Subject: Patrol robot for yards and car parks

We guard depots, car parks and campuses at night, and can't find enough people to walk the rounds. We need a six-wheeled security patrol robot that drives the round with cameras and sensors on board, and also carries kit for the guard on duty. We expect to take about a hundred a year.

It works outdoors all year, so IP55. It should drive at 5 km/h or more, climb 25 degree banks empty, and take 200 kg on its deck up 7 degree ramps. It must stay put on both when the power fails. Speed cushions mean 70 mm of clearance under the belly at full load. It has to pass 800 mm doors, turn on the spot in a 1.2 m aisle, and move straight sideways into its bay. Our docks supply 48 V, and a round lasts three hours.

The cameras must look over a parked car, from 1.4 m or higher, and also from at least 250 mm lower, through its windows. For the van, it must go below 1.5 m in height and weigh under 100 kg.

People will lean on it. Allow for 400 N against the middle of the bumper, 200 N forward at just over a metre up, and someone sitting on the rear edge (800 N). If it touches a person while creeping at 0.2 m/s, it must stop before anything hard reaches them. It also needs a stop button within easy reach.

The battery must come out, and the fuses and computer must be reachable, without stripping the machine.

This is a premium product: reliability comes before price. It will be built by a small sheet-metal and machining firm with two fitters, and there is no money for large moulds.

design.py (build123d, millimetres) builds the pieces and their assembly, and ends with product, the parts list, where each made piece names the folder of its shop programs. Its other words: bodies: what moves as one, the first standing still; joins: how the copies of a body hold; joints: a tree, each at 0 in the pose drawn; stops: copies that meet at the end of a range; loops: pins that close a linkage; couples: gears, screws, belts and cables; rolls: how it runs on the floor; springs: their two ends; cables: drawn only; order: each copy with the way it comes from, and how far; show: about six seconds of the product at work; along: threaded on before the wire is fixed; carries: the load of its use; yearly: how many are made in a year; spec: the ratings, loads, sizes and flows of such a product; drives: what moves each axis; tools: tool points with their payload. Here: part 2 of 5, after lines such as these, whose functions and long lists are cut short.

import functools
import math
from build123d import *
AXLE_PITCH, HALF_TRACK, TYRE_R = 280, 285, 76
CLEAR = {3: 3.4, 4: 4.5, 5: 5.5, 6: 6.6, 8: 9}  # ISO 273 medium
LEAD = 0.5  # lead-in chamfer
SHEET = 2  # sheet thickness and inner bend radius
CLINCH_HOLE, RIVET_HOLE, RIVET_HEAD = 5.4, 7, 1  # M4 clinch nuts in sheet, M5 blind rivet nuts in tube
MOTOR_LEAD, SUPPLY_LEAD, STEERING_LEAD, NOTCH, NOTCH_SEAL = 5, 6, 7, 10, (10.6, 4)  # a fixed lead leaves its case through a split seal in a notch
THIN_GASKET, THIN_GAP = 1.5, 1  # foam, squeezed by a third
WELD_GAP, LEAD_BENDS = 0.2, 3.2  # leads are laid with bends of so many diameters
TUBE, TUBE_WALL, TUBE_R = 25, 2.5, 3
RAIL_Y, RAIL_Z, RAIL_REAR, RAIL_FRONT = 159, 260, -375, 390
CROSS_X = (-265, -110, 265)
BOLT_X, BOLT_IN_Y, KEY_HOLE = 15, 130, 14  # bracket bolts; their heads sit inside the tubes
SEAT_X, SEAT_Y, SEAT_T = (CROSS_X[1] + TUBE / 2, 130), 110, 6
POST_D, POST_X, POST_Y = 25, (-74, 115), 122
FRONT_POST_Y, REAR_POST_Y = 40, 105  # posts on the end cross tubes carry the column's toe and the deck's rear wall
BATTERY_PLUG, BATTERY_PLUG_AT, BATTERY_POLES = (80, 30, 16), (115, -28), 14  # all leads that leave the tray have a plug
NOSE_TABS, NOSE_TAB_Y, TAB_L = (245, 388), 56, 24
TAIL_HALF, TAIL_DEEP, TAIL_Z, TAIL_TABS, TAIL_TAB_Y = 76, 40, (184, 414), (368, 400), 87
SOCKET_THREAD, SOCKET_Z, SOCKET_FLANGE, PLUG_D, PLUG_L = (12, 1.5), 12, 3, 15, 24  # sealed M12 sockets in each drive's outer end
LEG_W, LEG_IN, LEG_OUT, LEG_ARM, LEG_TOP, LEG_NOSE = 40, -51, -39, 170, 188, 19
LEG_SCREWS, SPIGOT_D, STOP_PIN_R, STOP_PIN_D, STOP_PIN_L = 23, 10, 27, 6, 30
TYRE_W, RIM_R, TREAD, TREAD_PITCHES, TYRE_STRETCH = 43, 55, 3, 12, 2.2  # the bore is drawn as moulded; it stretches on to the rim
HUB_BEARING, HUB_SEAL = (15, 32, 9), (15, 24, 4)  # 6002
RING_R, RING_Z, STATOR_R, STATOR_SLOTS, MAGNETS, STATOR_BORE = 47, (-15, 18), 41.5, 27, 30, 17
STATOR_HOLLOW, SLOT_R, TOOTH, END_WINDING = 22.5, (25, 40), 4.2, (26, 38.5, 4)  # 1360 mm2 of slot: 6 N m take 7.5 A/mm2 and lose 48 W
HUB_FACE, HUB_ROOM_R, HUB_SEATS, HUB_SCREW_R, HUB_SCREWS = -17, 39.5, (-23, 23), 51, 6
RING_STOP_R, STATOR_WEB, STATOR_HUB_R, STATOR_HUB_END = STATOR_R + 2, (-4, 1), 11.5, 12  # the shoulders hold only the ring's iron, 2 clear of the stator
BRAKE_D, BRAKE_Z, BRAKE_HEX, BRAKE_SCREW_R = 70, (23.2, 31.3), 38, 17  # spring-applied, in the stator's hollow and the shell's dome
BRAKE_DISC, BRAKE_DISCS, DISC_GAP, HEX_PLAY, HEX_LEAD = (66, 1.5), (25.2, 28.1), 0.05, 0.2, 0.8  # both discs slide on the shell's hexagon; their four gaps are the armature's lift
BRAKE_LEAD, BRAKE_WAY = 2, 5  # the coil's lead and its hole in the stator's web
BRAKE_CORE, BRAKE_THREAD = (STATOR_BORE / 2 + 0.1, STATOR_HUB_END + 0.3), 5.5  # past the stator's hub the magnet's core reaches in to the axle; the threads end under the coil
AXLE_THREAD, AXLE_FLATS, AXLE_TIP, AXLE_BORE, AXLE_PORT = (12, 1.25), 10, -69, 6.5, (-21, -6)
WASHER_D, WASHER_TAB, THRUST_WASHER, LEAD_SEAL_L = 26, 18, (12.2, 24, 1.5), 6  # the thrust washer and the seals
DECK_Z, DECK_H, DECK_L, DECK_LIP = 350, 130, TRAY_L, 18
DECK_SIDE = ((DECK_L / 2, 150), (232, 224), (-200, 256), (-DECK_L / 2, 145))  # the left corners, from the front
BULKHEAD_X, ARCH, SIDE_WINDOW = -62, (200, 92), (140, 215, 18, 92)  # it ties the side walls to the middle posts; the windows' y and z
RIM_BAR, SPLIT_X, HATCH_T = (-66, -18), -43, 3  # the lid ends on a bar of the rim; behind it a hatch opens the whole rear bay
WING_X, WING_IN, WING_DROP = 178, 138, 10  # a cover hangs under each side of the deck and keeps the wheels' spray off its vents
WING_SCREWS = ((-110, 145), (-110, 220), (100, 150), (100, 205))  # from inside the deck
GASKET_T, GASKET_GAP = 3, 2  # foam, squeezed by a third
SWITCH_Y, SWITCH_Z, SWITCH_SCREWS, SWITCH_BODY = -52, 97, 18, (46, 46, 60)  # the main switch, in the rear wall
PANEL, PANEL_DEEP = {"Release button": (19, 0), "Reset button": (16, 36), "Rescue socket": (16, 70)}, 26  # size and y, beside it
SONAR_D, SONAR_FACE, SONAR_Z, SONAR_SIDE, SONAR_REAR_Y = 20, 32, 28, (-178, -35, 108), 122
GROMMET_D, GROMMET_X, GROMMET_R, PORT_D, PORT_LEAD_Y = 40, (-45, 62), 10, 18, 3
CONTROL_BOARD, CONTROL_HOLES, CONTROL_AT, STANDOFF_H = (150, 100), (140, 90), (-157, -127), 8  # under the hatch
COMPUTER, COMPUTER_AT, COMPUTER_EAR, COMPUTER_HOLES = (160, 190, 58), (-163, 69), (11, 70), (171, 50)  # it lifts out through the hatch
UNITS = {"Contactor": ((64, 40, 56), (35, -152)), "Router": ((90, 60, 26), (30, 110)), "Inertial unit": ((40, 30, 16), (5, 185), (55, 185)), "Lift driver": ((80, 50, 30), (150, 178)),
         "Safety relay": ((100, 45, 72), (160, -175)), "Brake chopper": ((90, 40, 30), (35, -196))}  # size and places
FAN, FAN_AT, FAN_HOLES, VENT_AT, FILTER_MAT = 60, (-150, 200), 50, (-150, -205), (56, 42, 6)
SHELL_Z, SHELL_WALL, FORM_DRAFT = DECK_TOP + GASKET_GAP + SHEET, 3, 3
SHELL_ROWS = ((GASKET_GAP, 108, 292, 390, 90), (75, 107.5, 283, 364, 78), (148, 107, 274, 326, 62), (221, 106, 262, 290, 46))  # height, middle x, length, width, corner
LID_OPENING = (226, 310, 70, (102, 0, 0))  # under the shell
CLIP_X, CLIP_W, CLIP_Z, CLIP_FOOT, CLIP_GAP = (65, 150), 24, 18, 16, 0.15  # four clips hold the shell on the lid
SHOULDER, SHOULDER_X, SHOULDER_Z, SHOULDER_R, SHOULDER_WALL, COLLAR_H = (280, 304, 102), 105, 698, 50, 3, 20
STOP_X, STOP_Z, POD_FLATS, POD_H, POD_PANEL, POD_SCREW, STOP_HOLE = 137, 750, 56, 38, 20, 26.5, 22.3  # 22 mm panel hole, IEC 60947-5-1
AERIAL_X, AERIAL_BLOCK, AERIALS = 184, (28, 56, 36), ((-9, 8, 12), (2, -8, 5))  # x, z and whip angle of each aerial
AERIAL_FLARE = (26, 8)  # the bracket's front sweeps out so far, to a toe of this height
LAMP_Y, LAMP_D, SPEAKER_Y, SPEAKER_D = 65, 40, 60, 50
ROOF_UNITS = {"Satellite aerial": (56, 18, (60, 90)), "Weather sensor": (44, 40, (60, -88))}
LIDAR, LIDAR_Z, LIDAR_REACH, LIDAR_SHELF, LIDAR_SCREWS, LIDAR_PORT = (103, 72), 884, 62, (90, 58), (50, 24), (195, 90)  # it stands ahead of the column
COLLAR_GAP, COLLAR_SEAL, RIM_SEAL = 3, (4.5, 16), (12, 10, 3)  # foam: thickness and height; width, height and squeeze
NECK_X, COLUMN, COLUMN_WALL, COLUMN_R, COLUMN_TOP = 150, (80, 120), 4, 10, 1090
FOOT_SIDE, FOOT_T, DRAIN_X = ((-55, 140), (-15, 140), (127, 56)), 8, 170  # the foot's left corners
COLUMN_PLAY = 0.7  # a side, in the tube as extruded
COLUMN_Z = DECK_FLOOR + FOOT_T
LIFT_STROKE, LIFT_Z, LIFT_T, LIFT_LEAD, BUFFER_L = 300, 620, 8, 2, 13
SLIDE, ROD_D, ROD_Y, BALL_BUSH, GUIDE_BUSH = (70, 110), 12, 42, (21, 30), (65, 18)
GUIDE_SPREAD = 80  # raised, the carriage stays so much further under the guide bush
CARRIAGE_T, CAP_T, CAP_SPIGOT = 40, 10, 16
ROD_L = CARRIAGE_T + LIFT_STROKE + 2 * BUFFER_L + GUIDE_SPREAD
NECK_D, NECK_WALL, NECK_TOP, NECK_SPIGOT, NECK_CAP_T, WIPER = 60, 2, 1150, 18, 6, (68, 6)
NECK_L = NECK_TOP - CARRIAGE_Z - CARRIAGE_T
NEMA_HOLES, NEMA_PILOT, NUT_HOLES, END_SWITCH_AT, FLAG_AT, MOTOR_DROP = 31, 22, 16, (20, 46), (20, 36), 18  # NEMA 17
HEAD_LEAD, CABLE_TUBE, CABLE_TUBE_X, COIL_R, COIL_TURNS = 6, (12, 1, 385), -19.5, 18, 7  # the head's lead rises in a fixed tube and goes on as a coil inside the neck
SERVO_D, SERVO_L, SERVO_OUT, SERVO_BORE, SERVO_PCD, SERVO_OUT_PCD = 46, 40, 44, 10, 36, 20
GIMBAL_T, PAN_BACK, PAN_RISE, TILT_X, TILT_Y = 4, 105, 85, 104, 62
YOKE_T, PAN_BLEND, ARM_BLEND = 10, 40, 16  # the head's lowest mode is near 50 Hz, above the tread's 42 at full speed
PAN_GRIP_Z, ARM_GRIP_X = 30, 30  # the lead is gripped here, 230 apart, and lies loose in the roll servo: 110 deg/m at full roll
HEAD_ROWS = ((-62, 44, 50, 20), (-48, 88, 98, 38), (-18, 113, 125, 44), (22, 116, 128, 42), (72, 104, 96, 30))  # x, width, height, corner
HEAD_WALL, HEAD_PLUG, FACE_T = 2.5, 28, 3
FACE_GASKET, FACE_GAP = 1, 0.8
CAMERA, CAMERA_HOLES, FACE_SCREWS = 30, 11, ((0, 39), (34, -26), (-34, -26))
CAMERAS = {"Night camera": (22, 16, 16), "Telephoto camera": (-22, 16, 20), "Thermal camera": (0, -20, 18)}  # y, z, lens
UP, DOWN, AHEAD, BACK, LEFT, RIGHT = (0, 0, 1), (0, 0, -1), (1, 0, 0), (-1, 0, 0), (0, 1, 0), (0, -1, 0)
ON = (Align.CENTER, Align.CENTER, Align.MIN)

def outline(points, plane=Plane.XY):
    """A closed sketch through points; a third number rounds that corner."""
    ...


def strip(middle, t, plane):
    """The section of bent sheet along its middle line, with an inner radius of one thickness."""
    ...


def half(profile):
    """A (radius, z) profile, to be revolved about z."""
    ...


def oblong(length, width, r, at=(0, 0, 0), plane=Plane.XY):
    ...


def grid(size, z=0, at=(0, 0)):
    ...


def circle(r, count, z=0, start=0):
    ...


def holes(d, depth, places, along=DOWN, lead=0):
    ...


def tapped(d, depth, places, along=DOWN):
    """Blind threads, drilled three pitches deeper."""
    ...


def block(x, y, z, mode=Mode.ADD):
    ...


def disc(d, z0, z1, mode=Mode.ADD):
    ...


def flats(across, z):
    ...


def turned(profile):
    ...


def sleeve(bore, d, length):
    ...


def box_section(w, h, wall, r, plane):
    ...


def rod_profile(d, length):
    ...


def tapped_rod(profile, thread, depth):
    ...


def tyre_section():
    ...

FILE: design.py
# Each knob: its share of a pitch, the z and radius of its top's middle, that top's lean, and its length and width.
KNOBS = [(0.5, 0, TYRE_R, 0, 12.5, 12)] + [(turn, s * z, TYRE_R - drop, s * lean, *size) for turn, z, drop, lean, size in ((0, 8.2, 0.7, 8, (12.5, 10.5)), (0.5, 16.5, 2.6, 14, (11, 7))) for s in (1, -1)]
KNOB_DRAFT, DIMPLE = 23, (5.5, 2)


def make_tyre():
    with BuildPart() as knobs:
        for turn, z, r, lean, length, width in KNOBS:
            top = Rot(0, 0, turn * 360 / TREAD_PITCHES) * Pos(r, 0, z) * Rot(0, -lean, 0) * Location(Plane.YZ)
            extrude(oblong(length, width, 2.5, plane=Plane(top)), -TREAD - 2 - abs(z) // 5, taper=-KNOB_DRAFT)
            with Locations(top * Pos(0, 0, -DIMPLE[1])):
                Cone(1, DIMPLE[0] / 2, DIMPLE[1], align=ON, mode=Mode.SUBTRACT)
    with BuildPart() as piece:
        revolve(tyre_section(), Axis.Z)
        with PolarLocations(0, TREAD_PITCHES):
            add(knobs.part)
    return piece.part


SEAT_R, SEAT_W = HUB_BEARING[1] / 2 - 0.01, HUB_BEARING[2]  # N7: the outer rings turn under the load
CAP_Z, CAP_R, CAP_WALL, FLANGE_Z, HUB_SHELL_ROOF = (24, 36), (46, 40), 1.6, 21, 32.5
DOME_R, DOME_TOP, CATCH_Z, CAP_CATCH = 43.2, (38.8, 34), 25.3, 0.4  # the cap's beads snap under the dome's rim
CAP_SEAT_R, GATE_ROOM = 44.7, 0.6  # the cap seats on the inner edge of its rim
GROOVE_R, BRAKE_ROOM = DOME_R - CAP_CATCH - 0.1, (BRAKE_D + 1.4, BRAKE_Z[1] + 0.7)
HUB_SHELL = [(RING_R + LEAD, HUB_FACE), (RIM_R - 1, HUB_FACE), (RIM_R, HUB_FACE + 1), (RIM_R, 19), (RIM_R + 2, 19), (RIM_R + 2, FLANGE_Z), (CAP_R[0] + 3, CAP_Z[0] - GATE_ROOM),
             (CAP_SEAT_R, CAP_Z[0] - GATE_ROOM), (CAP_SEAT_R, CAP_Z[0]), (GROOVE_R, CAP_Z[0]), (GROOVE_R, CATCH_Z), (DOME_R, CATCH_Z), (DOME_R, CATCH_Z + 0.2), DOME_TOP, (0, DOME_TOP[1]),
             (0, HUB_SHELL_ROOF), (SEAT_R - 2.5, HUB_SHELL_ROOF), (SEAT_R - 2.5, HUB_SEATS[1] + SEAT_W), (SEAT_R, HUB_SEATS[1] + SEAT_W), (SEAT_R, HUB_SEATS[1] + LEAD), (SEAT_R + LEAD, HUB_SEATS[1]),
             (HUB_ROOM_R, HUB_SEATS[1]), (RING_STOP_R, RING_Z[1] + 1.5), (RING_STOP_R, RING_Z[1]), (RING_R + 0.02, RING_Z[1]), (RING_R + 0.02, HUB_FACE + LEAD)]
COVER_T, COVER_END = 4, -37
HUB_COVER = [(HUB_SEAL[1] / 2 + LEAD, COVER_END), (15, COVER_END), (16, COVER_END + 1), (16, -34), (19, -34), (20, -33), (20, -32), (23, -32), (24, -31), (24, -30), (39, -29.5), (41, -27.5), (42.5, HUB_FACE - COVER_T),
             (RIM_R + 1.5, -FLANGE_Z), (RIM_R + 2, LEAD - FLANGE_Z), (RIM_R + 2, -19), (RIM_R - LEAD, -19), (RIM_R - LEAD, HUB_FACE), (RING_R, HUB_FACE), (RING_R, RING_Z[0] - LEAD), (RING_R - LEAD, RING_Z[0]),
             (RING_STOP_R, RING_Z[0]), (RING_STOP_R, HUB_FACE), (HUB_ROOM_R, HUB_FACE - 3), (HUB_ROOM_R, HUB_SEATS[0]), (SEAT_R + LEAD, HUB_SEATS[0]), (SEAT_R, HUB_SEATS[0] - LEAD), (SEAT_R, HUB_SEATS[0] - SEAT_W),
             (HUB_SEAL[1] / 2, HUB_SEATS[0] - SEAT_W), (HUB_SEAL[1] / 2, COVER_END + LEAD)]
CAP_ROOF, CAP_BEADS, BEAD_ANGLE, PRY_NOTCH = CAP_Z[1] - CAP_WALL, 3, 10, (8, 1.2)
HUB_CAP = [(CAP_R[0] - 1.8, CAP_Z[0]), (CAP_R[0], CAP_Z[0]), (CAP_R[1], CAP_Z[1], 2.5), (0, CAP_Z[1]), (0, CAP_ROOF), (CAP_R[1] - 1, CAP_ROOF, 1)]
CAP_BEAD = [(DOME_R, CAP_Z[0]), (CAP_R[0] - 1, CAP_Z[0]), (DOME_R + CAP_CATCH, CATCH_Z + 0.55), (DOME_R - CAP_CATCH, CATCH_Z - 0.6), (DOME_R - CAP_CATCH, CATCH_Z - 0.8)]  # the rim springs out between the beads
JOURNAL_R, AXLE_COLLAR_R, COLLAR_Z, AXLE_END = HUB_BEARING[0] / 2, 9.75, STATOR_WEB[0], HUB_SEATS[1] + SEAT_W
AXLE_BORE_L = 54.5
AXLE_SHOULDER, END_PLAY = LEG_OUT + THRUST_WASHER[2], 0.15
AXLE = [(0, AXLE_TIP), (AXLE_THREAD[0] / 2 - 1, AXLE_TIP), (AXLE_THREAD[0] / 2, AXLE_TIP + 1), (AXLE_THREAD[0] / 2, AXLE_SHOULDER), (JOURNAL_R - 0.3, AXLE_SHOULDER), (JOURNAL_R, AXLE_SHOULDER + LEAD),
        (JOURNAL_R, HUB_SEATS[0]), (AXLE_COLLAR_R, HUB_SEATS[0]), (AXLE_COLLAR_R, COLLAR_Z), (STATOR_BORE / 2 + 0.02, COLLAR_Z), (STATOR_BORE / 2 + 0.02, STATOR_HUB_END), (STATOR_BORE / 2 - 0.1, STATOR_HUB_END + 1), (STATOR_BORE / 2 - 0.1, HUB_SEATS[1] - END_PLAY),
        (JOURNAL_R, HUB_SEATS[1] - END_PLAY), (JOURNAL_R, AXLE_END - LEAD), (JOURNAL_R - LEAD, AXLE_END), (0, AXLE_END)]


def make_hub_shell():
    with BuildPart() as piece:
        revolve(half(HUB_SHELL), Axis.Z)
        with BuildSketch(Plane.XY.offset(HUB_SEATS[1])):  # the brake's room, round a hexagon that drives its discs
            Circle(BRAKE_ROOM[0] / 2)
            RegularPolygon((BRAKE_HEX - HEX_PLAY) / 2, 6, major_radius=False, mode=Mode.SUBTRACT)
        extrude(amount=BRAKE_ROOM[1] - HUB_SEATS[1], mode=Mode.SUBTRACT)
        chamfer(piece.edges().filter_by(GeomType.LINE).filter_by_position(Axis.Z, HUB_SEATS[1] - 0.01, HUB_SEATS[1] + 0.01), HEX_LEAD)
        tapped(4, 10, circle(HUB_SCREW_R, HUB_SCREWS, HUB_FACE), UP)
    return piece.part


def make_hub_cover():
    with BuildPart() as piece:
        revolve(half(HUB_COVER), Axis.Z)
        holes(CLEAR[4], COVER_T, circle(HUB_SCREW_R, HUB_SCREWS, HUB_FACE))
    return piece.part


def make_hub_cap():
    with BuildPart() as bead:
        revolve(half(CAP_BEAD), Axis.Z, BEAD_ANGLE)
    with BuildPart() as piece:
        revolve(half(HUB_CAP), Axis.Z)
        with PolarLocations(0, CAP_BEADS, 35):
            add(bead.part)
        block((-CAP_R[0] - 1, -CAP_R[1]), (-PRY_NOTCH[0] / 2, PRY_NOTCH[0] / 2), (CAP_Z[0], CAP_Z[0] + PRY_NOTCH[1]), Mode.SUBTRACT)
    return piece.part


BRAKE_SCREWS, BRAKE_INLET = circle(BRAKE_SCREW_R, 3, STATOR_WEB[1], 90), (0, -BRAKE_SCREW_R, STATOR_WEB[1])  # the inlet lies beside the axle's slot


def make_brake_field():
    """Coil, springs, armature and plates. Four faces at r 29 under 370 N give 15 N m."""
    r, (z0, z1), (d, t), bore, coil = BRAKE_D / 2, BRAKE_Z, BRAKE_DISC, STATOR_HUB_R + 0.05, STATOR_HOLLOW - 0.5
    neck, inside, floor, (core, core_z) = END_WINDING[0] - 1, 23, HUB_SEATS[1] - 1, BRAKE_CORE
    with BuildPart() as piece:
        revolve(half([(bore, STATOR_WEB[1]), (coil, STATOR_WEB[1]), (coil, RING_Z[1] + 0.5), (neck, RING_Z[1] + 0.5), (neck, z0), (r, z0), (r, z1), (inside, z1), (inside, floor),
                      (core, floor), (core, core_z), (bore, core_z)]), Axis.Z)
        for z in BRAKE_DISCS:
            disc(d + 1, z - DISC_GAP, z + t + DISC_GAP, Mode.SUBTRACT)
        holes(4, BRAKE_THREAD, BRAKE_SCREWS, UP)
    return piece.part


def make_brake_rotor():
    """One of the two lined discs."""
    with BuildPart() as piece:
        with BuildSketch():
            Circle(BRAKE_DISC[0] / 2)
            RegularPolygon(BRAKE_HEX / 2, 6, major_radius=False, mode=Mode.SUBTRACT)
        extrude(amount=BRAKE_DISC[1])
    return piece.part


def make_axle():
    with BuildPart() as piece:
        revolve(half(AXLE), Axis.Z)
        flats(AXLE_FLATS, (AXLE_TIP, AXLE_SHOULDER))
        holes(AXLE_BORE, AXLE_BORE_L, [(0, 0, AXLE_TIP)], UP)
        extrude(oblong(AXLE_BORE + 0.5, AXLE_PORT[1] - AXLE_PORT[0], 3, (0, sum(AXLE_PORT) / 2, 0), Plane.XZ), AXLE_COLLAR_R, mode=Mode.SUBTRACT)  # the lead curves out through this slot
    return piece.part


def make_tab_washer():
    """Lies on the leg at z = 0; its tab is bent into the leg's slot."""
    with BuildPart() as piece:
        disc(WASHER_D, 0, SHEET)
        extrude(strip([(0, SHEET / 2), (-WASHER_TAB, SHEET / 2), (-WASHER_TAB, -7)], SHEET, Plane.YZ), AXLE_FLATS / 2 - 0.3, both=True)
        with BuildSketch():
            Circle(AXLE_THREAD[0] / 2 + 0.2)
            Rectangle(AXLE_FLATS + 0.4, WASHER_D, mode=Mode.INTERSECT)
        extrude(amount=SHEET, mode=Mode.SUBTRACT)
    return piece.part


def slots():
    """Between parallel teeth."""
    side = [(r, r * math.tan(math.pi / STATOR_SLOTS) - TOOTH / 2) for r in SLOT_R]
    with BuildSketch(Plane.XY.offset(RING_Z[0])) as sketch:
        with PolarLocations(0, STATOR_SLOTS):
            Polygon(*[(r, -y) for r, y in side], *side[::-1], align=None)
    return sketch.sketch


def make_hub_stator():
    (z0, z1), (w0, w1), hub, hollow = RING_Z, STATOR_WEB, STATOR_HUB_R, STATOR_HOLLOW
    with BuildPart() as piece:
        revolve(half([(STATOR_BORE / 2, w0), (hollow, w0), (hollow, z0), (STATOR_R, z0), (STATOR_R, z1), (hollow, z1), (hollow, w1), (hub, w1), (hub, STATOR_HUB_END), (STATOR_BORE / 2, STATOR_HUB_END)]), Axis.Z)
        holes(CLEAR[4], w1 - w0, BRAKE_SCREWS)
        holes(BRAKE_WAY, w1 - w0, [BRAKE_INLET])
        extrude(slots(), z1 - z0, mode=Mode.SUBTRACT)
    return piece.part


def make_hub_winding():
    inner, outer, high = END_WINDING
    with BuildPart() as piece:
        extrude(slots(), RING_Z[1] - RING_Z[0])
        for z, s in zip(RING_Z, (-1, 1)):
            revolve(half([(inner, z), (outer, z), (outer, z + high * s, 2), (inner, z + high * s, 2)]), Axis.Z)
    return piece.part


def make_magnet_ring():
    with BuildPart() as piece:
        disc(2 * RING_R, *RING_Z)
        with BuildSketch(Plane.XY.offset(RING_Z[0])):
            RegularPolygon(STATOR_R + 0.5, MAGNETS, major_radius=False)
        extrude(amount=RING_Z[1] - RING_Z[0], mode=Mode.SUBTRACT)
    return piece.part


# ---- Deck and body
def deck_plan(inset=0):
    """The deck's eight corners, counter-clockwise, so far inside its outline."""
    right = [(x, -y) for x, y in DECK_SIDE[::-1]]
    corners = [Vector(p) for p in right[-1:] + list(DECK_SIDE) + right[:-1]]
    inward = [Vector(UP).cross(q - p).normalized() for p, q in zip(corners, corners[1:] + corners[:1])]
    return [p + (m + n) * inset / (1 + m.dot(n)) for p, m, n in zip(corners, inward[-1:] + inward, inward)]


def flank(side):
    """The outside of a long wall, from the middle of its lower edge: x forward, z outward."""
    front, rear = (Vector(x, side * y) for x, y in DECK_SIDE[1:3])
    return Plane((front + rear) / 2, front - rear, Vector(UP).cross(front - rear) * side)


def deck_walls():
    """Each wall's inner face, from the middle of its lower edge, with y up and z outward; and its length. The front wall is the first."""
    plan = deck_plan(SHEET)
    return [(Plane((p + q) / 2, q - p, (q - p).cross(Vector(UP))), (q - p).length) for p, q in zip(plan, plan[1:] + plan[:1])]


FOLDED_WALLS, CORNER_WALLS, WALL_H = deck_walls()[::2], deck_walls()[1::2], DECK_H - SHEET
RIM_SCREW = 11  # from the deck's outside


def cover_screws(bar, end_y, corner, along):
    """On the rim's bar, the end wall, the corner and the long wall; on both sides."""
    end = (math.copysign(DECK_L / 2 - RIM_SCREW, corner.origin.X), end_y)
    left = [*bar, end, corner.from_local_coords((0, 0, SHEET - RIM_SCREW)), *(flank(1).from_local_coords((x, 0, -RIM_SCREW)) for x in along)]
    return [(x, s * y) for x, y, *_ in left for s in (1, -1)]


LID_SCREWS = cover_screws([(SPLIT_X + 15, y) for y in (65, 195)], 95, CORNER_WALLS[0][0], (10, 150))
HATCH_SCREWS = cover_screws([(SPLIT_X - 9, y) for y in (70, 210)], 65, CORNER_WALLS[1][0], (-170,))


def sonars():
    """Each sonar's place on the outside of the deck's wall, and the way that it looks."""
    cuts = [(wall.offset(SHEET).origin, wall.z_dir) for wall, _ in CORNER_WALLS]
    sides = [(flank(s).from_local_coords((x, 0, 0)), flank(s).z_dir) for s in (1, -1) for x in SONAR_SIDE]
    rear = [(Vector(-DECK_L / 2, s * SONAR_REAR_Y), Vector(BACK)) for s in (1, -1)]
    return [(p + Vector(0, 0, SONAR_Z), n) for p, n in cuts + sides + rear]


def unit_screws(size, at):
    return [(at[0] + s * (size[0] / 2 - 8), at[1] + s * (size[1] / 2 - 8), 0) for s in (1, -1)]


POSTS = [(x, s * POST_Y) for x in POST_X for s in (1, -1)]
FRONT_POSTS, REAR_POSTS = ([(x, s * y) for s in (1, -1)] for x, y in ((CROSS_X[2], FRONT_POST_Y), (CROSS_X[0], REAR_POST_Y)))
STANDOFF_D, WIDE_STANDOFF_D, STANDOFF_THREAD = 4.2, 7.1, 5.5  # those in the deck's floor are blind and keep the spray out


def make_deck():
    """The floor with its four long walls. It runs out to the corner plates, which are welded in, as are bulkhead and rim."""
    t, floor = SHEET / 2, []
    for k, (wall, length) in enumerate(FOLDED_WALLS):
        ends = [wall.from_local_coords((s * length / 2, 0, -SHEET)) for s in (-1, 1)]
        out = [p + n * SHEET * n.dot(wall.z_dir) for p, n in zip(ends, (CORNER_WALLS[k - 1][0].z_dir, CORNER_WALLS[k][0].z_dir))]
        floor += [out[0], *ends, out[1]]
    with BuildPart() as piece:
        extrude(outline([(p.X, p.Y) for p in floor]), SHEET)
        for wall, length in FOLDED_WALLS:
            extrude(strip([(-2 * SHEET, t), (t, t), (t, WALL_H)], SHEET, Plane(wall.origin, wall.z_dir, -wall.x_dir)), length / 2, both=True)
        for p, n in sonars()[len(CORNER_WALLS):]:
            holes(SONAR_D + 0.2, SHEET, [p], -n)
        holes(CLINCH_HOLE, SHEET, [(DECK_L / 2, s * NOSE_TAB_Y, NOSE_TABS[1] - DECK_Z) for s in (1, -1)], BACK)
        holes(CLINCH_HOLE, SHEET, [(-DECK_L / 2, s * TAIL_TAB_Y, z - DECK_Z) for s in (1, -1) for z in TAIL_TABS], AHEAD)
        holes(CLEAR[4], SHEET, [(-DECK_L / 2, SWITCH_Y + s * SWITCH_SCREWS, SWITCH_Z) for s in (1, -1)], AHEAD)
        for d, y in ((10, SWITCH_Y), *((d + 0.2, y) for d, y in PANEL.values())):
            holes(d, SHEET, [(-DECK_L / 2, y, SWITCH_Z)], AHEAD)
        holes(PORT_D, SHEET, [(DECK_L / 2, 0, SONAR_Z)], BACK)
        holes(CLEAR[8], SHEET, [(*p, 0) for p in POSTS + FRONT_POSTS + REAR_POSTS + [(DRAIN_X, 0)]], UP)
        holes(WIDE_STANDOFF_D, SHEET, grid(COMPUTER_HOLES, 0, COMPUTER_AT), UP)
        holes(GROMMET_D, SHEET, [(x, 0, 0) for x in GROMMET_X], UP)
        holes(STANDOFF_D, SHEET, grid(CONTROL_HOLES, 0, CONTROL_AT), UP)
        holes(CLEAR[3], SHEET, [(x, s * y, 0) for x, y in WING_SCREWS for s in (1, -1)], UP)
        holes(CLEAR[4], SHEET, [p for size, *places in UNITS.values() for at in places for p in unit_screws(size, at)] + grid((FAN_HOLES, FAN_HOLES), 0, FAN_AT)[::3], UP)
        with BuildSketch():
            with Locations(FAN_AT, VENT_AT):
                with GridLocations(7.5, 0, 7, 1):
                    SlotOverall(40, 5, rotation=90)
        extrude(amount=SHEET, mode=Mode.SUBTRACT)
    return piece.part


def corner_plate(length):
    with BuildPart() as piece:
        block((WELD_GAP - length / 2, length / 2 - WELD_GAP), (0, WALL_H), (0, SHEET))
        holes(SONAR_D + 0.2, SHEET, [(0, SONAR_Z, SHEET)])
    return piece.part


def make_front_corner():
    return corner_plate(CORNER_WALLS[0][1])


def make_rear_corner():
    return corner_plate(CORNER_WALLS[1][1])


def make_bulkhead():
    """x runs across the deck and y up. The leads and the fan's air pass its arch and windows."""
    wall, (near, far, low, high), relief = FOLDED_WALLS[1][0], SIDE_WINDOW, 2 * SHEET
    y = wall.intersect(Axis((BULKHEAD_X + SHEET / 2, 0, 0), LEFT)).Y
    side = [(ARCH[0] / 2, ARCH[1], 20), (ARCH[0] / 2, SHEET), (y - relief, SHEET), (y, SHEET + relief), (y, WALL_H)]
    with BuildPart() as piece:
        extrude(outline(side + [(-p[0], *p[1:]) for p in side[::-1]]), SHEET / 2, both=True)
        for s in (1, -1):
            extrude(oblong(far - near, high - low, 15, (s * (near + far) / 2, (low + high) / 2, 0)), SHEET, both=True, mode=Mode.SUBTRACT)
    return piece.part


def bay(edge, end, inset=0):
    """What lies of the deck's plan ahead of (1) or behind (-1) a line across it."""
    with BuildSketch() as plan:
        Polygon(*[(p.X, p.Y) for p in deck_plan(inset)], align=None)
        with Locations((edge + end * DECK_L / 2, 0)):
            Rectangle(DECK_L, 2 * DECK_L, mode=Mode.INTERSECT)
        fillet(plan.vertices(), 6)
    return plan.sketch


def make_deck_rim():
    """One flat face for both gaskets."""
    with BuildPart() as piece:
        extrude(outline([(p.X, p.Y, SHEET) for p in deck_plan()]), SHEET)
        for edge, end in zip(RIM_BAR, (-1, 1)):
            extrude(bay(edge, end, DECK_LIP), SHEET, mode=Mode.SUBTRACT)
        holes(CLINCH_HOLE, SHEET, [(*p, SHEET) for p in LID_SCREWS + HATCH_SCREWS])
        holes(10, SHEET, [(*p, SHEET) for p in FRONT_POSTS + REAR_POSTS])  # for the driver
    return piece.part


def make_wing_cover():
    """The left one; turned over, it is the right one."""
    (x0, y0), (x1, y1) = DECK_SIDE[1:3]
    edge = lambda x: (x, y0 + (y1 - y0) * (x - x0) / (x1 - x0) - SHEET, 3)
    with BuildPart() as piece:
        extrude(outline([(-WING_X, WING_IN, 3), (WING_X, WING_IN, 3), edge(WING_X), edge(-WING_X)]), SHEET / 2, both=True)
        holes(STANDOFF_D, SHEET, [(*p, SHEET / 2) for p in WING_SCREWS])
    return piece.part


def make_deck_lid():
    with BuildPart() as piece:
        extrude(bay(SPLIT_X + 1, 1), SHEET)
        extrude(oblong(*LID_OPENING), SHEET, mode=Mode.SUBTRACT)
        holes(CLEAR[4], SHEET, [(*p, SHEET) for p in LID_SCREWS])
        holes(CLINCH_HOLE, SHEET, [(clip * Pos(-CLIP_FOOT, 0, SHEET)).position for clip in clips()])
    return piece.part


DECK_POST, POST_THREAD = rod_profile(POST_D, DECK_Z - RAIL_Z - SEAT_T), (8, 20)


def make_deck_post():
    return tapped_rod(DECK_POST, *POST_THREAD)


FRONT_POST = rod_profile(POST_D, DECK_Z - RAIL_Z - TUBE)


def make_front_post():
    return tapped_rod(FRONT_POST, *POST_THREAD)


@functools.cache
def shell_body(inset):
    return Solid.make_loft([oblong(l - 2 * inset, w - 2 * inset, r - inset, (x, 0, z)).wire() for z, x, l, w, r in SHELL_ROWS])


@functools.cache
def shell_side(inset):
    """The place and normal of the left wall at the height of the clips' screws."""
    return max(shell_body(inset).find_intersection_points(Axis((CLIP_X[0], 0, CLIP_Z), LEFT)), key=lambda hit: hit[0].Y)


def clips():
    """Each clip's place on the lid, with x outward."""
    return [at((x, s * shell_side(SHELL_WALL)[0].Y, 0), UP, (0, s, 0)) for x in CLIP_X for s in (1, -1)]


def clip_wall():
    """The shell's inner face in a clip's frame."""
    normal = shell_side(SHELL_WALL)[1]
    return Plane((0, 0, CLIP_Z), LEFT, (normal.Y, 0, normal.Z))

def make_hatch():
    """It is also the ledge that takes a load."""
    with BuildPart() as piece:
        extrude(bay(SPLIT_X - 1, -1), HATCH_T)
        holes(CLEAR[4], HATCH_T, [(*p, HATCH_T) for p in HATCH_SCREWS])
    return piece.part


def make_body_shell():
    with BuildPart() as piece:
        add(shell_body(0))
        add(shell_body(SHELL_WALL), mode=Mode.SUBTRACT)
        with Locations(*[clip * Location(clip_wall()) for clip in clips()]):
            Cylinder(CLEAR[4] / 2, 4 * SHELL_WALL, mode=Mode.SUBTRACT)
    return piece.part


def make_shell_clip():
    wall = clip_wall()
    top, slope = wall.from_local_coords((0, 10, -SHEET / 2 - CLIP_GAP)), wall.y_dir.X / wall.y_dir.Z
    with BuildPart() as piece:
        extrude(strip([(-CLIP_FOOT - 8, SHEET / 2), (top.X - slope * (top.Z - SHEET / 2), SHEET / 2), (top.X, top.Z)], SHEET, Plane.XZ), CLIP_W / 2, both=True)
        holes(CLEAR[4], SHEET, [(-CLIP_FOOT, 0, SHEET)])
        holes(CLINCH_HOLE, SHEET + 1, [wall.origin], -wall.z_dir)
    return piece.part


def shoulder_wall(out, z, x=SHOULDER_X):
    """The outside of the wall that looks that way, at a height; y runs up its draft."""
    out, lean = Vector(out), math.tan(math.radians(FORM_DRAFT))
    reach = abs(out.dot(Vector(*SHOULDER[:2]))) / 2 - z * lean
    return Plane(Vector(x, 0, z) + out * reach, Vector(UP).cross(out), out + Vector(0, 0, lean))


LAMP_Z, AERIAL_SCREW = 44, 23
WALL_BED, PAD_GASKET, PAD_GAP, ROOF_GAP = 0.4, 2, 1.4, 2.45  # the formed sheet's thickness varies; what is screwed on to it lies on foam
SHOULDER_SIDE, SHOULDER_FRONT, SHOULDER_BACK = shoulder_wall(RIGHT, STOP_Z - SHOULDER_Z, 0), shoulder_wall(AHEAD, LAMP_Z), shoulder_wall(BACK, LAMP_Z)
SHOULDER_LEFT = shoulder_wall(LEFT, STOP_Z - SHOULDER_Z, STOP_X)  # its origin is the left stop button's place
COLLAR, COLLAR_DRAFT = (COLUMN[0] + 2 * COLLAR_GAP, COLUMN[1] + 2 * COLLAR_GAP), 1.5
COLLAR_SCREW_Y = COLLAR[1] / 2 + SHOULDER_WALL + WALL_BED / 2 + (COLLAR_H / 2 + 3.8) * math.tan(math.radians(COLLAR_DRAFT))


def shoulder_body(inset, below=0, above=0):
    """The hood with the collar that the column passes; inset is measured from the outside."""
    (l, w, h), t = SHOULDER, SHOULDER_WALL - inset + (COLLAR_H + inset) * math.tan(math.radians(COLLAR_DRAFT))
    spread = below * math.tan(math.radians(FORM_DRAFT)) - inset
    with BuildPart() as body:
        extrude(oblong(l + 2 * spread, w + 2 * spread, SHOULDER_R + spread, (SHOULDER_X, 0, -below)), below + h - inset, taper=FORM_DRAFT)
        fillet(body.edges().group_by(Axis.Z)[-1], 25 - inset)
        extrude(oblong(COLLAR[0] + 2 * t, COLLAR[1] + 2 * t, COLUMN_R + COLLAR_GAP + t, (NECK_X, 0, h - inset)), COLLAR_H + inset + above, taper=COLLAR_DRAFT)
        fillet([e for e in body.edges().filter_by_position(Axis.Z, h - inset - 0.1, h - inset + 0.1) if abs(e.center().Y) < COLLAR[1] * 0.6 and abs(e.center().X - NECK_X) < COLLAR[0] * 0.65], 3 + inset / 1.5)
    return body.part


def shoulder_holes():
    """Diameter, mouth and way of every hole that is drilled after forming."""
    h, on = SHOULDER[2], lambda wall, d, places: [(d, wall.from_local_coords((x, y, 0)), -wall.z_dir) for x, y, *_ in places]
    return (on(SHOULDER_LEFT, 46, [(0, 0)]) + on(SHOULDER_LEFT, 3.2, [(s * POD_SCREW, 0) for s in (1, -1)]) + on(SHOULDER_SIDE, 46, [(STOP_X, 0)]) + on(SHOULDER_SIDE, 12, [(AERIAL_X, 0)]) + on(SHOULDER_FRONT, LAMP_D + 0.5, [(s * LAMP_Y, 0) for s in (1, -1)])
            + on(SHOULDER_SIDE, 3.2, [p for s in (1, -1) for p in ((STOP_X + s * POD_SCREW, 0), (AERIAL_X, s * AERIAL_SCREW - 2))])
            + on(SHOULDER_BACK, 7, [(s * SPEAKER_Y + x, y) for s in (1, -1) for x, y, _ in circle(0, 1) + circle(13, 6)])
            + on(Plane.XY.offset(h), 10, [at for *_, at in ROOF_UNITS.values()]) + on(Plane.XY.offset(h), PORT_D, [LIDAR_PORT])
            + on(Plane.XY.offset(h), CLEAR[4], [(x + s * d / 3, y) for d, _, (x, y) in ROOF_UNITS.values() for s in (1, -1)])
            + [(CLEAR[4], Vector(NECK_X, s * COLLAR_SCREW_Y, h + COLLAR_H / 2), Vector(0, -s, 0)) for s in (1, -1)])


def make_shoulder():
    with BuildPart() as piece:
        add(shoulder_body(0))
        add(shoulder_body(SHOULDER_WALL, 1, 1), mode=Mode.SUBTRACT)
        for d, mouth, along in shoulder_holes():
            holes(d, SHOULDER_WALL + 2, [mouth - along], along)
    return piece.part


def make_seal_backing():
    """Cut from the shoulder's sheet and bonded in above the rim seal; the leaning walls stop it at its height."""
    wide, high, squeeze = RIM_SEAL
    z = SHELL_Z + SHELL_ROWS[-1][0] - squeeze - SHOULDER_Z + high
    inset = SHOULDER_WALL + (z + SHOULDER_WALL) * math.tan(math.radians(FORM_DRAFT))
    plan = lambda more: oblong(SHOULDER[0] - 2 * (inset + more), SHOULDER[1] - 2 * (inset + more), SHOULDER_R - inset - more, (SHOULDER_X, 0, z))
    with BuildPart() as piece:
        extrude(plan(0), SHOULDER_WALL)
        extrude(plan(wide), SHOULDER_WALL, mode=Mode.SUBTRACT)
    return piece.part


def pod_plan():
    with BuildSketch() as plan:
        RegularPolygon(POD_FLATS / 2, 6, major_radius=False)
        fillet(plan.vertices(), 2)
    return plan.sketch


def make_stop_pod():
    with BuildPart() as piece:
        extrude(pod_plan(), POD_H)
        disc(44, POD_PANEL, POD_H, Mode.SUBTRACT)
        disc(44, 0, POD_PANEL - 2, Mode.SUBTRACT)
        disc(STOP_HOLE, 0, POD_H, Mode.SUBTRACT)
        holes(2.3, 10, [(s * POD_SCREW, 0, 0) for s in (1, -1)], UP)
    return piece.part


def make_aerial_bracket():
    (l, w, h), (reach, toe) = AERIAL_BLOCK, AERIAL_FLARE
    with BuildPart() as piece:
        extrude(oblong(l, w, 4, (0, -2, 0)), h)
        fillet(piece.edges().group_by(Axis.Z)[-1], 3)
        with BuildSketch(Plane.XZ.offset(2)):
            Rectangle(l / 2 + reach, h - 5, align=Align.MIN)
            with Locations((l / 2 + reach, toe + reach)):
                Circle(reach, mode=Mode.SUBTRACT)
        extrude(amount=w / 2, both=True)
        extrude(oblong(l - 5, w - 20, 3, (0, -2, 0)), h - SHOULDER_WALL, mode=Mode.SUBTRACT)
        holes(6.3, h, [(x, y, h) for x, y, _ in AERIALS])
        holes(2.3, 10, [(0, s * AERIAL_SCREW - 2, 0) for s in (1, -1)], UP)
    return piece.part


# ---- Neck and head
COLUMN_L, CAP_SCREW_Z, COLUMN_PORT = COLUMN_TOP - THIN_GAP - COLUMN_Z, CAP_SPIGOT / 2, (25, 35)
COLUMN_INSIDE = [size - 2 * (COLUMN_WALL + COLUMN_PLAY) for size in COLUMN]
COLLAR_SCREW_Z = SHOULDER_Z + SHOULDER[2] + COLLAR_H / 2
RODS = [(0, s * ROD_Y) for s in (1, -1)]
LIDAR_BOLTS = [(0, y, z) for y, z, _ in grid(LIDAR_SCREWS, at=(0, 10 + LIDAR_SCREWS[1] / 2 - LIDAR_SHELF[1]))]  # from the column's face and the shelf's top


def make_column():
    x = COLUMN[0] / 2
    with BuildPart() as piece:
        extrude(box_section(*COLUMN, COLUMN_WALL, COLUMN_R, Plane.XY), COLUMN_L)
        holes(COLUMN_PORT[0], COLUMN_WALL, [(-x, 0, COLUMN_PORT[1])], AHEAD)
        holes(4, COLUMN[1], [(0, -COLUMN[1] / 2, COLLAR_SCREW_Z - COLUMN_Z)], LEFT)
        holes(CLEAR[4], 2 * x, [(-x, y, COLUMN_TOP - CAP_SCREW_Z - COLUMN_Z) for _, y in RODS], AHEAD)
        holes(4, COLUMN_WALL, [(x, y, LIDAR_Z + z - COLUMN_Z) for _, y, z in LIDAR_BOLTS], BACK)
    return piece.part


def make_column_foot():
    with BuildPart() as piece:
        extrude(outline([(x, -y, 12) for x, y in FOOT_SIDE] + [(x, y, 12) for x, y in FOOT_SIDE[::-1]]), FOOT_T)
        holes(CLEAR[8], FOOT_T, [(x - NECK_X, y, FOOT_T) for x, y in POSTS[2:] + FRONT_POSTS])
        holes(8, FOOT_T, [(DRAIN_X - NECK_X, 0, FOOT_T)])
    return piece.part


LIDAR_FEET = [(LIDAR_REACH, s * LIDAR[0] / 3, -GIMBAL_T) for s in (1, -1)]


def make_lidar_bracket():
    t, (w, h) = GIMBAL_T / 2, LIDAR_SHELF
    with BuildPart() as piece:
        extrude(strip([(t, -h), (t, -t), (LIDAR_REACH + w / 2, -t)], GIMBAL_T, Plane.XZ), w / 2, both=True)
        fillet(piece.edges().filter_by(Axis.Z).group_by(Axis.X)[-1], w / 2 - 2)
        fillet(piece.edges().filter_by(Axis.X).group_by(Axis.Z)[0], 8)
        holes(CLEAR[4], GIMBAL_T, LIDAR_BOLTS, AHEAD)
        holes(CLEAR[4], GIMBAL_T, LIDAR_FEET, UP)
        holes(PORT_D, GIMBAL_T, [(LIDAR_REACH, 0, 0)])
    return piece.part


def make_column_cap():
    with BuildPart() as piece:
        extrude(oblong(*COLUMN, COLUMN_R), CAP_T)
        extrude(oblong(*COLUMN_INSIDE, COLUMN_R - COLUMN_WALL), -CAP_SPIGOT)
        holes(NECK_D + 1, CAP_T + CAP_SPIGOT, [(0, 0, CAP_T)])
        holes(GUIDE_BUSH[0], WIPER[1] + GUIDE_BUSH[1], [(0, 0, CAP_T)])
        holes(*WIPER, [(0, 0, CAP_T)], lead=LEAD)
        holes(CLEAR[6], CAP_T + CAP_SPIGOT, [(*p, CAP_T) for p in RODS])
        holes(11, 7, [(*p, CAP_T) for p in RODS])
        tapped(3, 7, [(*END_SWITCH_AT, -CAP_SPIGOT)], UP)
        for s in (1, -1):
            tapped(4, 8, [(s * COLUMN_INSIDE[0] / 2, y, -CAP_SCREW_Z) for _, y in RODS], (-s, 0, 0))
    return piece.part


def wire_way(depth):
    """A notch in the front edge for the end switches' leads."""
    extrude(oblong(16, 16, 5.5, (SLIDE[0] / 2 + 2, 24, 0)), depth, mode=Mode.SUBTRACT)


def make_lift_plate():
    with BuildPart() as piece:
        extrude(oblong(*COLUMN_INSIDE, 8), LIFT_T)  # it centres the rods' lower ends in the column
        holes(10, LIFT_T, [(0, 0, LIFT_T)])
        holes(CLEAR[3], LIFT_T, grid((NEMA_HOLES, NEMA_HOLES), LIFT_T))
        holes(CLEAR[6], LIFT_T, [(*p, LIFT_T) for p in RODS])
        holes(CABLE_TUBE[0] + 0.2, LIFT_T, [(CABLE_TUBE_X, 0, LIFT_T)])
        holes(3, LIFT_T, [(*END_SWITCH_AT, LIFT_T)])
        wire_way(LIFT_T)
    return piece.part


def make_cable_tube():
    d, wall, length = CABLE_TUBE
    return sleeve(d - 2 * wall, d, length)


ROD_THREAD = (6, 14)


def make_guide_rod():
    return tapped_rod([(0, -ROD_L / 2), (ROD_D / 2, -ROD_L / 2), (ROD_D / 2, ROD_L / 2), (0, ROD_L / 2)], *ROD_THREAD)


def make_carriage():
    bore = NECK_D - 2 * NECK_WALL - 0.2
    with BuildPart() as piece:
        extrude(oblong(*SLIDE, 8), CARRIAGE_T)
        disc(bore, CARRIAGE_T, CARRIAGE_T + NECK_SPIGOT)
        wire_way(CARRIAGE_T)
        holes(BALL_BUSH[0] + 0.04, BALL_BUSH[1], [(*p, CARRIAGE_T) for p in RODS], lead=LEAD)
        holes(ROD_D + 2, CARRIAGE_T, [(*p, CARRIAGE_T) for p in RODS])
        holes(10.5, CARRIAGE_T + NECK_SPIGOT, [(0, 0, 0)], UP)
        holes(CABLE_TUBE[0] + 2, CARRIAGE_T + NECK_SPIGOT, [(CABLE_TUBE_X, 0, 0)], UP)
        tapped(3, 8, [(0, s * NUT_HOLES / 2, 0) for s in (1, -1)], UP)
        tapped(3, 8, [(*FLAG_AT, CARRIAGE_T)])
        for s in (1, -1):
            tapped(4, 8, [(0, s * bore / 2, CARRIAGE_T + NECK_SPIGOT / 2)], (0, -s, 0))
    return piece.part


NECK_SCREWS = (NECK_SPIGOT / 2, NECK_L - NECK_SPIGOT / 2)


def make_neck_tube():
    with BuildPart() as piece:
        disc(NECK_D, 0, NECK_L)
        disc(NECK_D - 2 * NECK_WALL, 0, NECK_L, Mode.SUBTRACT)
        holes(CLEAR[4], NECK_D, [(0, NECK_D / 2, z) for z in NECK_SCREWS], RIGHT)
    return piece.part


PLUG_R = NECK_D / 2 - NECK_WALL - 0.1
NECK_CAP = [(7, 0), (22, 0), (22, -NECK_SPIGOT), (PLUG_R - LEAD, -NECK_SPIGOT), (PLUG_R, LEAD - NECK_SPIGOT), (PLUG_R, 0), (NECK_D / 2, 0), (NECK_D / 2, NECK_CAP_T - 3), (NECK_D / 2 - 3, NECK_CAP_T), (7, NECK_CAP_T)]


def make_neck_cap():
    with BuildPart() as piece:
        revolve(half(NECK_CAP), Axis.Z)
        holes(CLEAR[3], NECK_CAP_T, circle(SERVO_PCD / 2, 4, NECK_CAP_T, 45))
        holes(4, NECK_D, [(0, NECK_D / 2, -NECK_SPIGOT / 2)], RIGHT)
    return piece.part


def servo_holes(plane, pcd, wall):
    """Four screws and the cable's way, into the face that the plane lies on."""
    holes(CLEAR[3], wall, [plane.from_local_coords(p) for p in circle(pcd / 2, 4, 0, 45)], -plane.z_dir)
    holes(SERVO_BORE, wall, [plane.origin], -plane.z_dir)


def make_pan_bracket():
    r, back, top = SERVO_D / 2, -PAN_BACK - YOKE_T, PAN_RISE + SERVO_D / 2
    with BuildPart() as piece:
        extrude(outline([(r, 0), (back, 0, YOKE_T), (back, top), (-PAN_BACK, top), (-PAN_BACK, YOKE_T, PAN_BLEND), (r, YOKE_T)], Plane.XZ), r, both=True)
        fillet(piece.edges().filter_by(Axis.Z).group_by(Axis.X)[-1] + piece.edges().filter_by(Axis.X).group_by(Axis.Z)[-1], r - 2)
        servo_holes(Plane.XY.offset(YOKE_T), SERVO_OUT_PCD, YOKE_T)
        servo_holes(Plane((-PAN_BACK, 0, PAN_RISE), LEFT, AHEAD), SERVO_PCD, YOKE_T)
        holes(SERVO_BORE, PAN_BLEND, [(back, 0, PAN_GRIP_Z)], AHEAD)
    return piece.part


def make_roll_arm():
    r, side, end = SERVO_D / 2, TILT_Y + YOKE_T, TILT_X + SERVO_D / 2
    with BuildPart() as piece:
        extrude(outline([(0, -r), (YOKE_T, -r), (YOKE_T, TILT_Y, ARM_BLEND), (end, TILT_Y), (end, side), (0, side, YOKE_T)]), r, both=True)
        fillet(piece.edges().filter_by(Axis.X).group_by(Axis.Y)[0] + piece.edges().filter_by(Axis.Y).group_by(Axis.X)[-1], r - 2)
        servo_holes(Plane((YOKE_T, 0, 0), LEFT, AHEAD), SERVO_OUT_PCD, YOKE_T)
        servo_holes(Plane((TILT_X, TILT_Y, 0), AHEAD, RIGHT), SERVO_PCD, YOKE_T)
        holes(SERVO_BORE, YOKE_T + 1, [(ARM_GRIP_X, side, 0)], RIGHT)
    return piece.part


@functools.cache
def head_body(inset):
    last = len(HEAD_ROWS) - 1
    return Solid.make_loft([oblong(w - 2 * inset * (1 + (k < 2) / 2), h - 2 * inset * (1 + (k < 2) / 2), r - inset * (1 + (k < 2) / 2), (0, 0, x + inset * (k == 0) - 3 * inset * (k == last)), Plane.YZ).wire()
                            for k, (x, w, h, r) in enumerate(HEAD_ROWS)])


HEAD_FRONT, HEAD_SEAT, HEAD_SIDE = HEAD_ROWS[-1][0], TILT_Y - SERVO_OUT, 59


def make_head_shell():
    """The tilt servo reaches into a cup in its left side; a plug opposite covers the screws."""
    with BuildPart() as bosses:
        with Locations(Plane((0, HEAD_SEAT - GIMBAL_T, 0), z_dir=LEFT)):
            Cylinder(SERVO_D / 2 + 4, HEAD_SIDE - HEAD_SEAT + GIMBAL_T, align=ON)
        with Locations(Plane((0, -HEAD_SIDE, 0), z_dir=LEFT)):
            Cylinder(HEAD_PLUG / 2 + 4, 7, align=ON)
    with BuildPart() as piece:
        add(head_body(0))
        add(head_body(HEAD_WALL), mode=Mode.SUBTRACT)
        add(bosses.part)
        holes(SERVO_D + 2, TILT_Y, [(0, HEAD_SEAT, 0)], LEFT)
        holes(HEAD_PLUG, 12, [(0, -HEAD_SIDE, 0)], LEFT)
        servo_holes(Plane((0, HEAD_SEAT, 0), AHEAD, LEFT), SERVO_OUT_PCD, GIMBAL_T)
        with BuildSketch(Plane.YZ.offset(HEAD_FRONT)):
            with Locations(*[c[:2] for c in CAMERAS.values()]):
                RectangleRounded(CAMERA + 1, CAMERA + 1, 2)
            with Locations((0, 8)):
                Rectangle(CAMERA - 2, CAMERA + 2)
        extrude(amount=-10, mode=Mode.SUBTRACT)
        holes(2.3, 9, [(HEAD_FRONT, y, z) for y, z in FACE_SCREWS], BACK)
    return piece.part


def make_face_plate():
    with BuildPart() as piece:
        extrude(oblong(*HEAD_ROWS[-1][1:]), FACE_T)
        holes(3.2, FACE_T, [(*p, FACE_T) for p in FACE_SCREWS])
        for y, z, lens in CAMERAS.values():
            holes(lens + 0.5, FACE_T, [(y, z, FACE_T)])
            holes(CLEAR[3], FACE_T, [(y + s * CAMERA_HOLES, z + s * CAMERA_HOLES, FACE_T) for s in (1, -1)])
    return piece.part


# ---- Standard parts and units as sold
def socket(across, top, depth):
    with BuildSketch(Plane.XY.offset(top)) as sketch:
        RegularPolygon(across / 2, 6, major_radius=False)
    extrude(sketch.sketch, -depth, mode=Mode.SUBTRACT)


def make_cap_screw(d, length):
    """ISO 4762."""
    r, key = {3: (2.75, 2.5), 5: (4.25, 4), 6: (5, 5), 8: (6.5, 6)}[d]
    with BuildPart() as piece:
        disc(d, -length, 0)
        disc(2 * r, 0, d)
        socket(key, d, d * 0.55)
    return piece.part


def make_button_screw(d, length):
    """ISO 7380."""
    with BuildPart() as piece:
        revolve(half([(0, -length), (d / 2, -length), (d / 2, 0), (0.95 * d, 0), (0.95 * d, 0.1 * d), (0.75 * d, 0.36 * d), (0.4 * d, 0.55 * d), (0, 0.55 * d)]), Axis.Z)
        socket({3: 2, 4: 2.5, 5: 3}[d], 0.55 * d, d / 3)
    return piece.part


def make_flanged_screw():
    """ISO 7380-2 M5 x 10."""
    with BuildPart() as piece:
        add(make_button_screw(5, 10))
        disc(11.8, 0, 1)
    return piece.part


def make_tapping_screw(length):
    return turned([(0, -length), (0.3, -length), (1.45, 2.3 - length), (1.45, 0), (2.75, 0), (2.75, 1.4), (1.8, 2.4), (0, 2.4)])


def make_nut(d, across, height):
    with BuildPart() as piece:
        with BuildSketch():
            RegularPolygon(across / 2, 6, major_radius=False)
        extrude(amount=height)
        revolve(half([(d / 2, 0), (across / 2, 0), (across * 0.6, height / 9), (across * 0.6, height * 8 / 9), (across / 2, height), (d / 2, height)]), Axis.Z, mode=Mode.INTERSECT)
    return piece.part


def make_axle_nut():
    """ISO 10511 M12 x 1.25."""
    r = AXLE_THREAD[0] / 2
    with BuildPart() as piece:
        add(make_nut(2 * r, 18, 10.8))
        revolve(half([(r, 10.8), (8.45, 10.8), (8.45, 13.2), (7.2, 14.4), (r, 14.4)]), Axis.Z)
    return piece.part


def make_clinch_nut():
    return turned([(2, -0.9), (CLINCH_HOLE / 2, -0.9), (CLINCH_HOLE / 2, 0), (3.95, 0), (3.95, 2), (2, 2)])


def make_blind_standoff(thread, d):
    with BuildPart() as piece:
        disc(d, 0, STANDOFF_H)
        holes(thread, STANDOFF_THREAD, [(0, 0, STANDOFF_H)])
    return piece.part


def make_rivet_nut():
    r = RIVET_HOLE / 2
    return turned([(2.5, -12), (r - 0.4, -12), (r, -11.6), (r, 0), (5, 0), (5, RIVET_HEAD), (2.8, RIVET_HEAD), (2.8, -6.5), (2.5, -6.5)])


def make_stop_pin():
    """ISO 8752; its slot lies in the line of the load."""
    r, end = STOP_PIN_D / 2, -STOP_PIN_L
    with BuildPart() as piece:
        revolve(half([(r - 1.2, 0), (r - 0.6, 0), (r, -1.3), (r, end + 1.3), (r - 0.6, end), (r - 1.2, end)]), Axis.Z)
        block((-0.36, 0.36), (-2 * r, 0), (end, 0), Mode.SUBTRACT)
    return piece.part


def make_flag():
    with BuildPart() as piece:
        with BuildSketch():
            RegularPolygon(2.75, 6, major_radius=False)
        extrude(amount=GUIDE_SPREAD)
        disc(3, -6, 0)
    return piece.part


def make_inner_ring(bore, outside, width):
    return sleeve(bore, bore + 0.32 * (outside - bore), width)


def make_outer_ring(bore, outside, width):
    r, land = (bore + 0.32 * (outside - bore)) / 2 + 0.05, outside / 2 - 0.16 * (outside - bore)
    return turned([(r, 0.3), (land, 0.3), (land, 0), (outside / 2, 0), (outside / 2, width), (land, width), (land, width - 0.3), (r, width - 0.3)])


def make_seal(bore, outside, width):
    r, o = bore / 2, outside / 2
    return turned([(r + 0.6, 0), (o, 0), (o, width), (o - 1, width), (o - 1, 1), (r + 1.8, 1), (r + 1.5, width - 0.5), (r, width - 1)])


def make_snap_in(d, face, rise, depth, panel):
    """A round unit with a flange on the panel at z = 0 and a barb behind it."""
    r = d / 2
    return turned([(0, -depth), (r - 0.4, -depth), (r - 0.4, -panel - 4), (r + 0.6, -panel - 0.6), (r + 0.6, -panel - 0.05), (r, -panel - 0.05), (r, 0), (face / 2, 0), (face / 2, rise / 3), (r, rise), (0, rise)])


def make_panel_part(name):
    d = PANEL[name][0]
    return make_snap_in(d, d + 5, 4, PANEL_DEEP, SHEET)


def make_aerial():
    with BuildPart() as piece:
        add(make_snap_in(6, 9, 3, 9, SHOULDER_WALL))
        disc(6, 3, 30)
        with Locations((0, 0, 30)):
            Sphere(3.6)
            Cone(2.8, 1.6, 42, rotation=(0, 80, 0), align=ON)
    return piece.part


def make_unit(size, screws, thread=4):
    """A cased unit that stands on z = 0, with tapped holes in its base."""
    with BuildPart() as piece:
        extrude(oblong(*size[:2], 4), size[2])
        chamfer(piece.edges().group_by(Axis.Z)[-1], 1.5)
        holes(thread, 9, screws, UP)
    return piece.part


def make_round_unit(d, height, pitch):
    with BuildPart() as piece:
        revolve(half([(0, 0), (d / 2, 0), (d / 2, 0.3 * height), (d / 2 - 1, 0.3 * height), (d / 2 - 1, 0.75 * height), (d / 2, 0.75 * height), (d / 2, height, 3), (0, height)]), Axis.Z)
        holes(4, 9, [(s * pitch, 0, 0) for s in (1, -1)], UP)
    return piece.part


def make_fan():
    with BuildPart() as piece:
        extrude(oblong(FAN, FAN, 4), 25)
        disc(FAN - 3, 0, 25, Mode.SUBTRACT)
        disc(26, 0, 22)
        for turn in (0, 90):
            Box(FAN - 2, 3, 3, rotation=(0, 0, turn), align=ON)
        with Locations((0, 0, 13)):
            with PolarLocations(19, 7):
                Box(16, 16, 1.2, rotation=(40, 0, 0))
        holes(4, 9, grid((FAN_HOLES, FAN_HOLES))[::3], UP)
    return piece.part


def make_slab(length, width, height):
    with BuildPart() as piece:
        Box(length, width, height, align=ON)
    return piece.part


def make_tube_plug(tube, wall):
    with BuildPart() as piece:
        extrude(oblong(tube, tube, TUBE_R), 3)
        extrude(oblong(tube - 2 * wall - 3, tube - 2 * wall - 3, 1.5), -10)
        for z in (-3, -6, -9):  # ribs, as the tube bends them; free, they are 0.8 wider
            extrude(oblong(tube - 2 * wall + 0.1, tube - 2 * wall + 0.1, 1.5, (0, 0, z)), -1)
    return piece.part


def make_hole_plug():
    r = KEY_HOLE / 2
    return turned([(0, 0), (r - 1, 0), (r - 1, -7), (r - 0.3, -7), (r + 0.5, -TUBE_WALL - 0.5), (r + 0.5, -TUBE_WALL), (r, -TUBE_WALL), (r, 0), (r + 1.8, 0), (r + 1.5, 1), (0, 1)])


def make_notch_seal(lead):
    width, length = NOTCH_SEAL
    with BuildPart() as piece:
        Box(width, width, length, align=ON)
        disc(lead, 0, length, Mode.SUBTRACT)
    return piece.part


def make_cover_gasket(end, places):
    with BuildPart() as piece:
        extrude(bay(SPLIT_X + end, end), GASKET_T)
        extrude(bay(RIM_BAR[end > 0], end, DECK_LIP), GASKET_T, mode=Mode.SUBTRACT)
        holes(7.7, GASKET_T, [(*p, GASKET_T) for p in places])  # they grip the spacers
    return piece.part


def make_shell_gasket():
    _, x, l, w, r = SHELL_ROWS[0]
    with BuildPart() as piece:
        extrude(oblong(l + 6, w + 6, r + 3, (x, 0, 0)), GASKET_T)
        extrude(oblong(l - 8, w - 8, r - 4, (x, 0, 0)), GASKET_T, mode=Mode.SUBTRACT)
    return piece.part


def make_gasket(plan, t, openings):
    """Die-cut; each opening is a diameter and its places."""
    with BuildPart() as piece:
        extrude(plan, t)
        for d, places in openings:
            holes(d, t, [(*p[:2], t) for p in places])
    return piece.part


def make_roof_gasket(d):
    with BuildPart() as piece:
        disc(d, 0, GASKET_T)
        disc(10, 0, GASKET_T, Mode.SUBTRACT)
        holes(4, GASKET_T, [(s * d / 3, 0, 0) for s in (1, -1)], UP)
    return piece.part


def make_pod_gasket():
    return make_gasket(pod_plan(), PAD_GASKET, [(46, [(0, 0)]), (2.9, [(s * POD_SCREW, 0) for s in (1, -1)])])


def make_aerial_gasket():
    return make_gasket(oblong(*AERIAL_BLOCK[:2], 4, (0, -2, 0)), PAD_GASKET, [(12, [(0, 0)]), (2.9, [(0, s * AERIAL_SCREW - 2) for s in (1, -1)])])


def make_face_gasket():
    screws = [(y + s * CAMERA_HOLES, z + s * CAMERA_HOLES) for y, z, _ in CAMERAS.values() for s in (1, -1)]
    return make_gasket(oblong(*HEAD_ROWS[-1][1:]), FACE_GASKET, [(3, [*screws, *FACE_SCREWS]), *((lens, [(y, z)]) for y, z, lens in CAMERAS.values())])


def make_cap_gasket():
    return make_gasket(box_section(*COLUMN, COLUMN_WALL, COLUMN_R, Plane.XY), THIN_GASKET, [])


def make_collar_seal():
    """Its origin is at the height of the collar's screws."""
    t, h = COLLAR_SEAL
    with BuildPart() as piece:
        extrude(box_section(COLUMN[0] + 2 * t, COLUMN[1] + 2 * t, t, COLUMN_R + t, Plane.XY.offset(COLLAR_H / 2)), -h)
        holes(7.7, 2 * COLUMN[1], [(0, -COLUMN[1], 0)], LEFT)  # they grip the spacers
    return piece.part


def make_rim_seal():
    """Stuck round the inside of the shoulder; the shell's rim presses into its underside."""
    wide, high, squeeze = RIM_SEAL
    z = SHELL_Z + SHELL_ROWS[-1][0] - squeeze - SHOULDER_Z
    inset = SHOULDER_WALL + z * math.tan(math.radians(FORM_DRAFT))
    plan = lambda more: oblong(SHOULDER[0] - 2 * (inset + more), SHOULDER[1] - 2 * (inset + more), SHOULDER_R - inset - more, (SHOULDER_X, 0, z))
    with BuildPart() as piece:
        extrude(plan(0), high, taper=FORM_DRAFT)
        extrude(plan(wide), high, mode=Mode.SUBTRACT)
    return piece.part


def make_drain_vent():
    with BuildPart() as piece:
        add(make_nut(3, 13, 5))
        disc(8, -SHEET - FOOT_T, 0)
        disc(3, -SHEET - FOOT_T, 0, Mode.SUBTRACT)
    return piece.part


def make_panel_socket():
    """Screws into the wall at z = 0; the plug's ring screws on to its nose."""
    d = SOCKET_THREAD[0]
    with BuildPart() as piece:
        add(make_nut(d - 3, PLUG_D, SOCKET_FLANGE))
        disc(d, -8, SOCKET_FLANGE + 8)
    return piece.part


def make_lead_plug(lead):
    r = PLUG_D / 2
    return turned([(0, 8), (SOCKET_THREAD[0] / 2, 8), (SOCKET_THREAD[0] / 2, 0), (r, 0), (r, 10), (r - 1, 10), (r - 1, PLUG_L - 6), (lead / 2 + 1, PLUG_L), (0, PLUG_L)])


def make_line_plug(lead, d, length):
    """Both halves, mated."""
    side = [(lead / 2, length / 2), (lead / 2 + 1, length / 2), (d / 2 - 1, length / 3), (d / 2 - 1, length / 8), (d / 2, length / 8)]
    return turned([(r, -z) for r, z in side] + side[::-1])


def make_battery_plug():
    """Its origin lies in the socket's mouth; the sprung contacts hold it there."""
    l, w, h = BATTERY_PLUG
    with BuildPart() as piece:
        extrude(oblong(w - 4, h - 2, 4, plane=Plane.YZ), -l / 2)
        extrude(oblong(w - 8, h - 6, 2, plane=Plane.YZ), l / 4)
    return piece.part
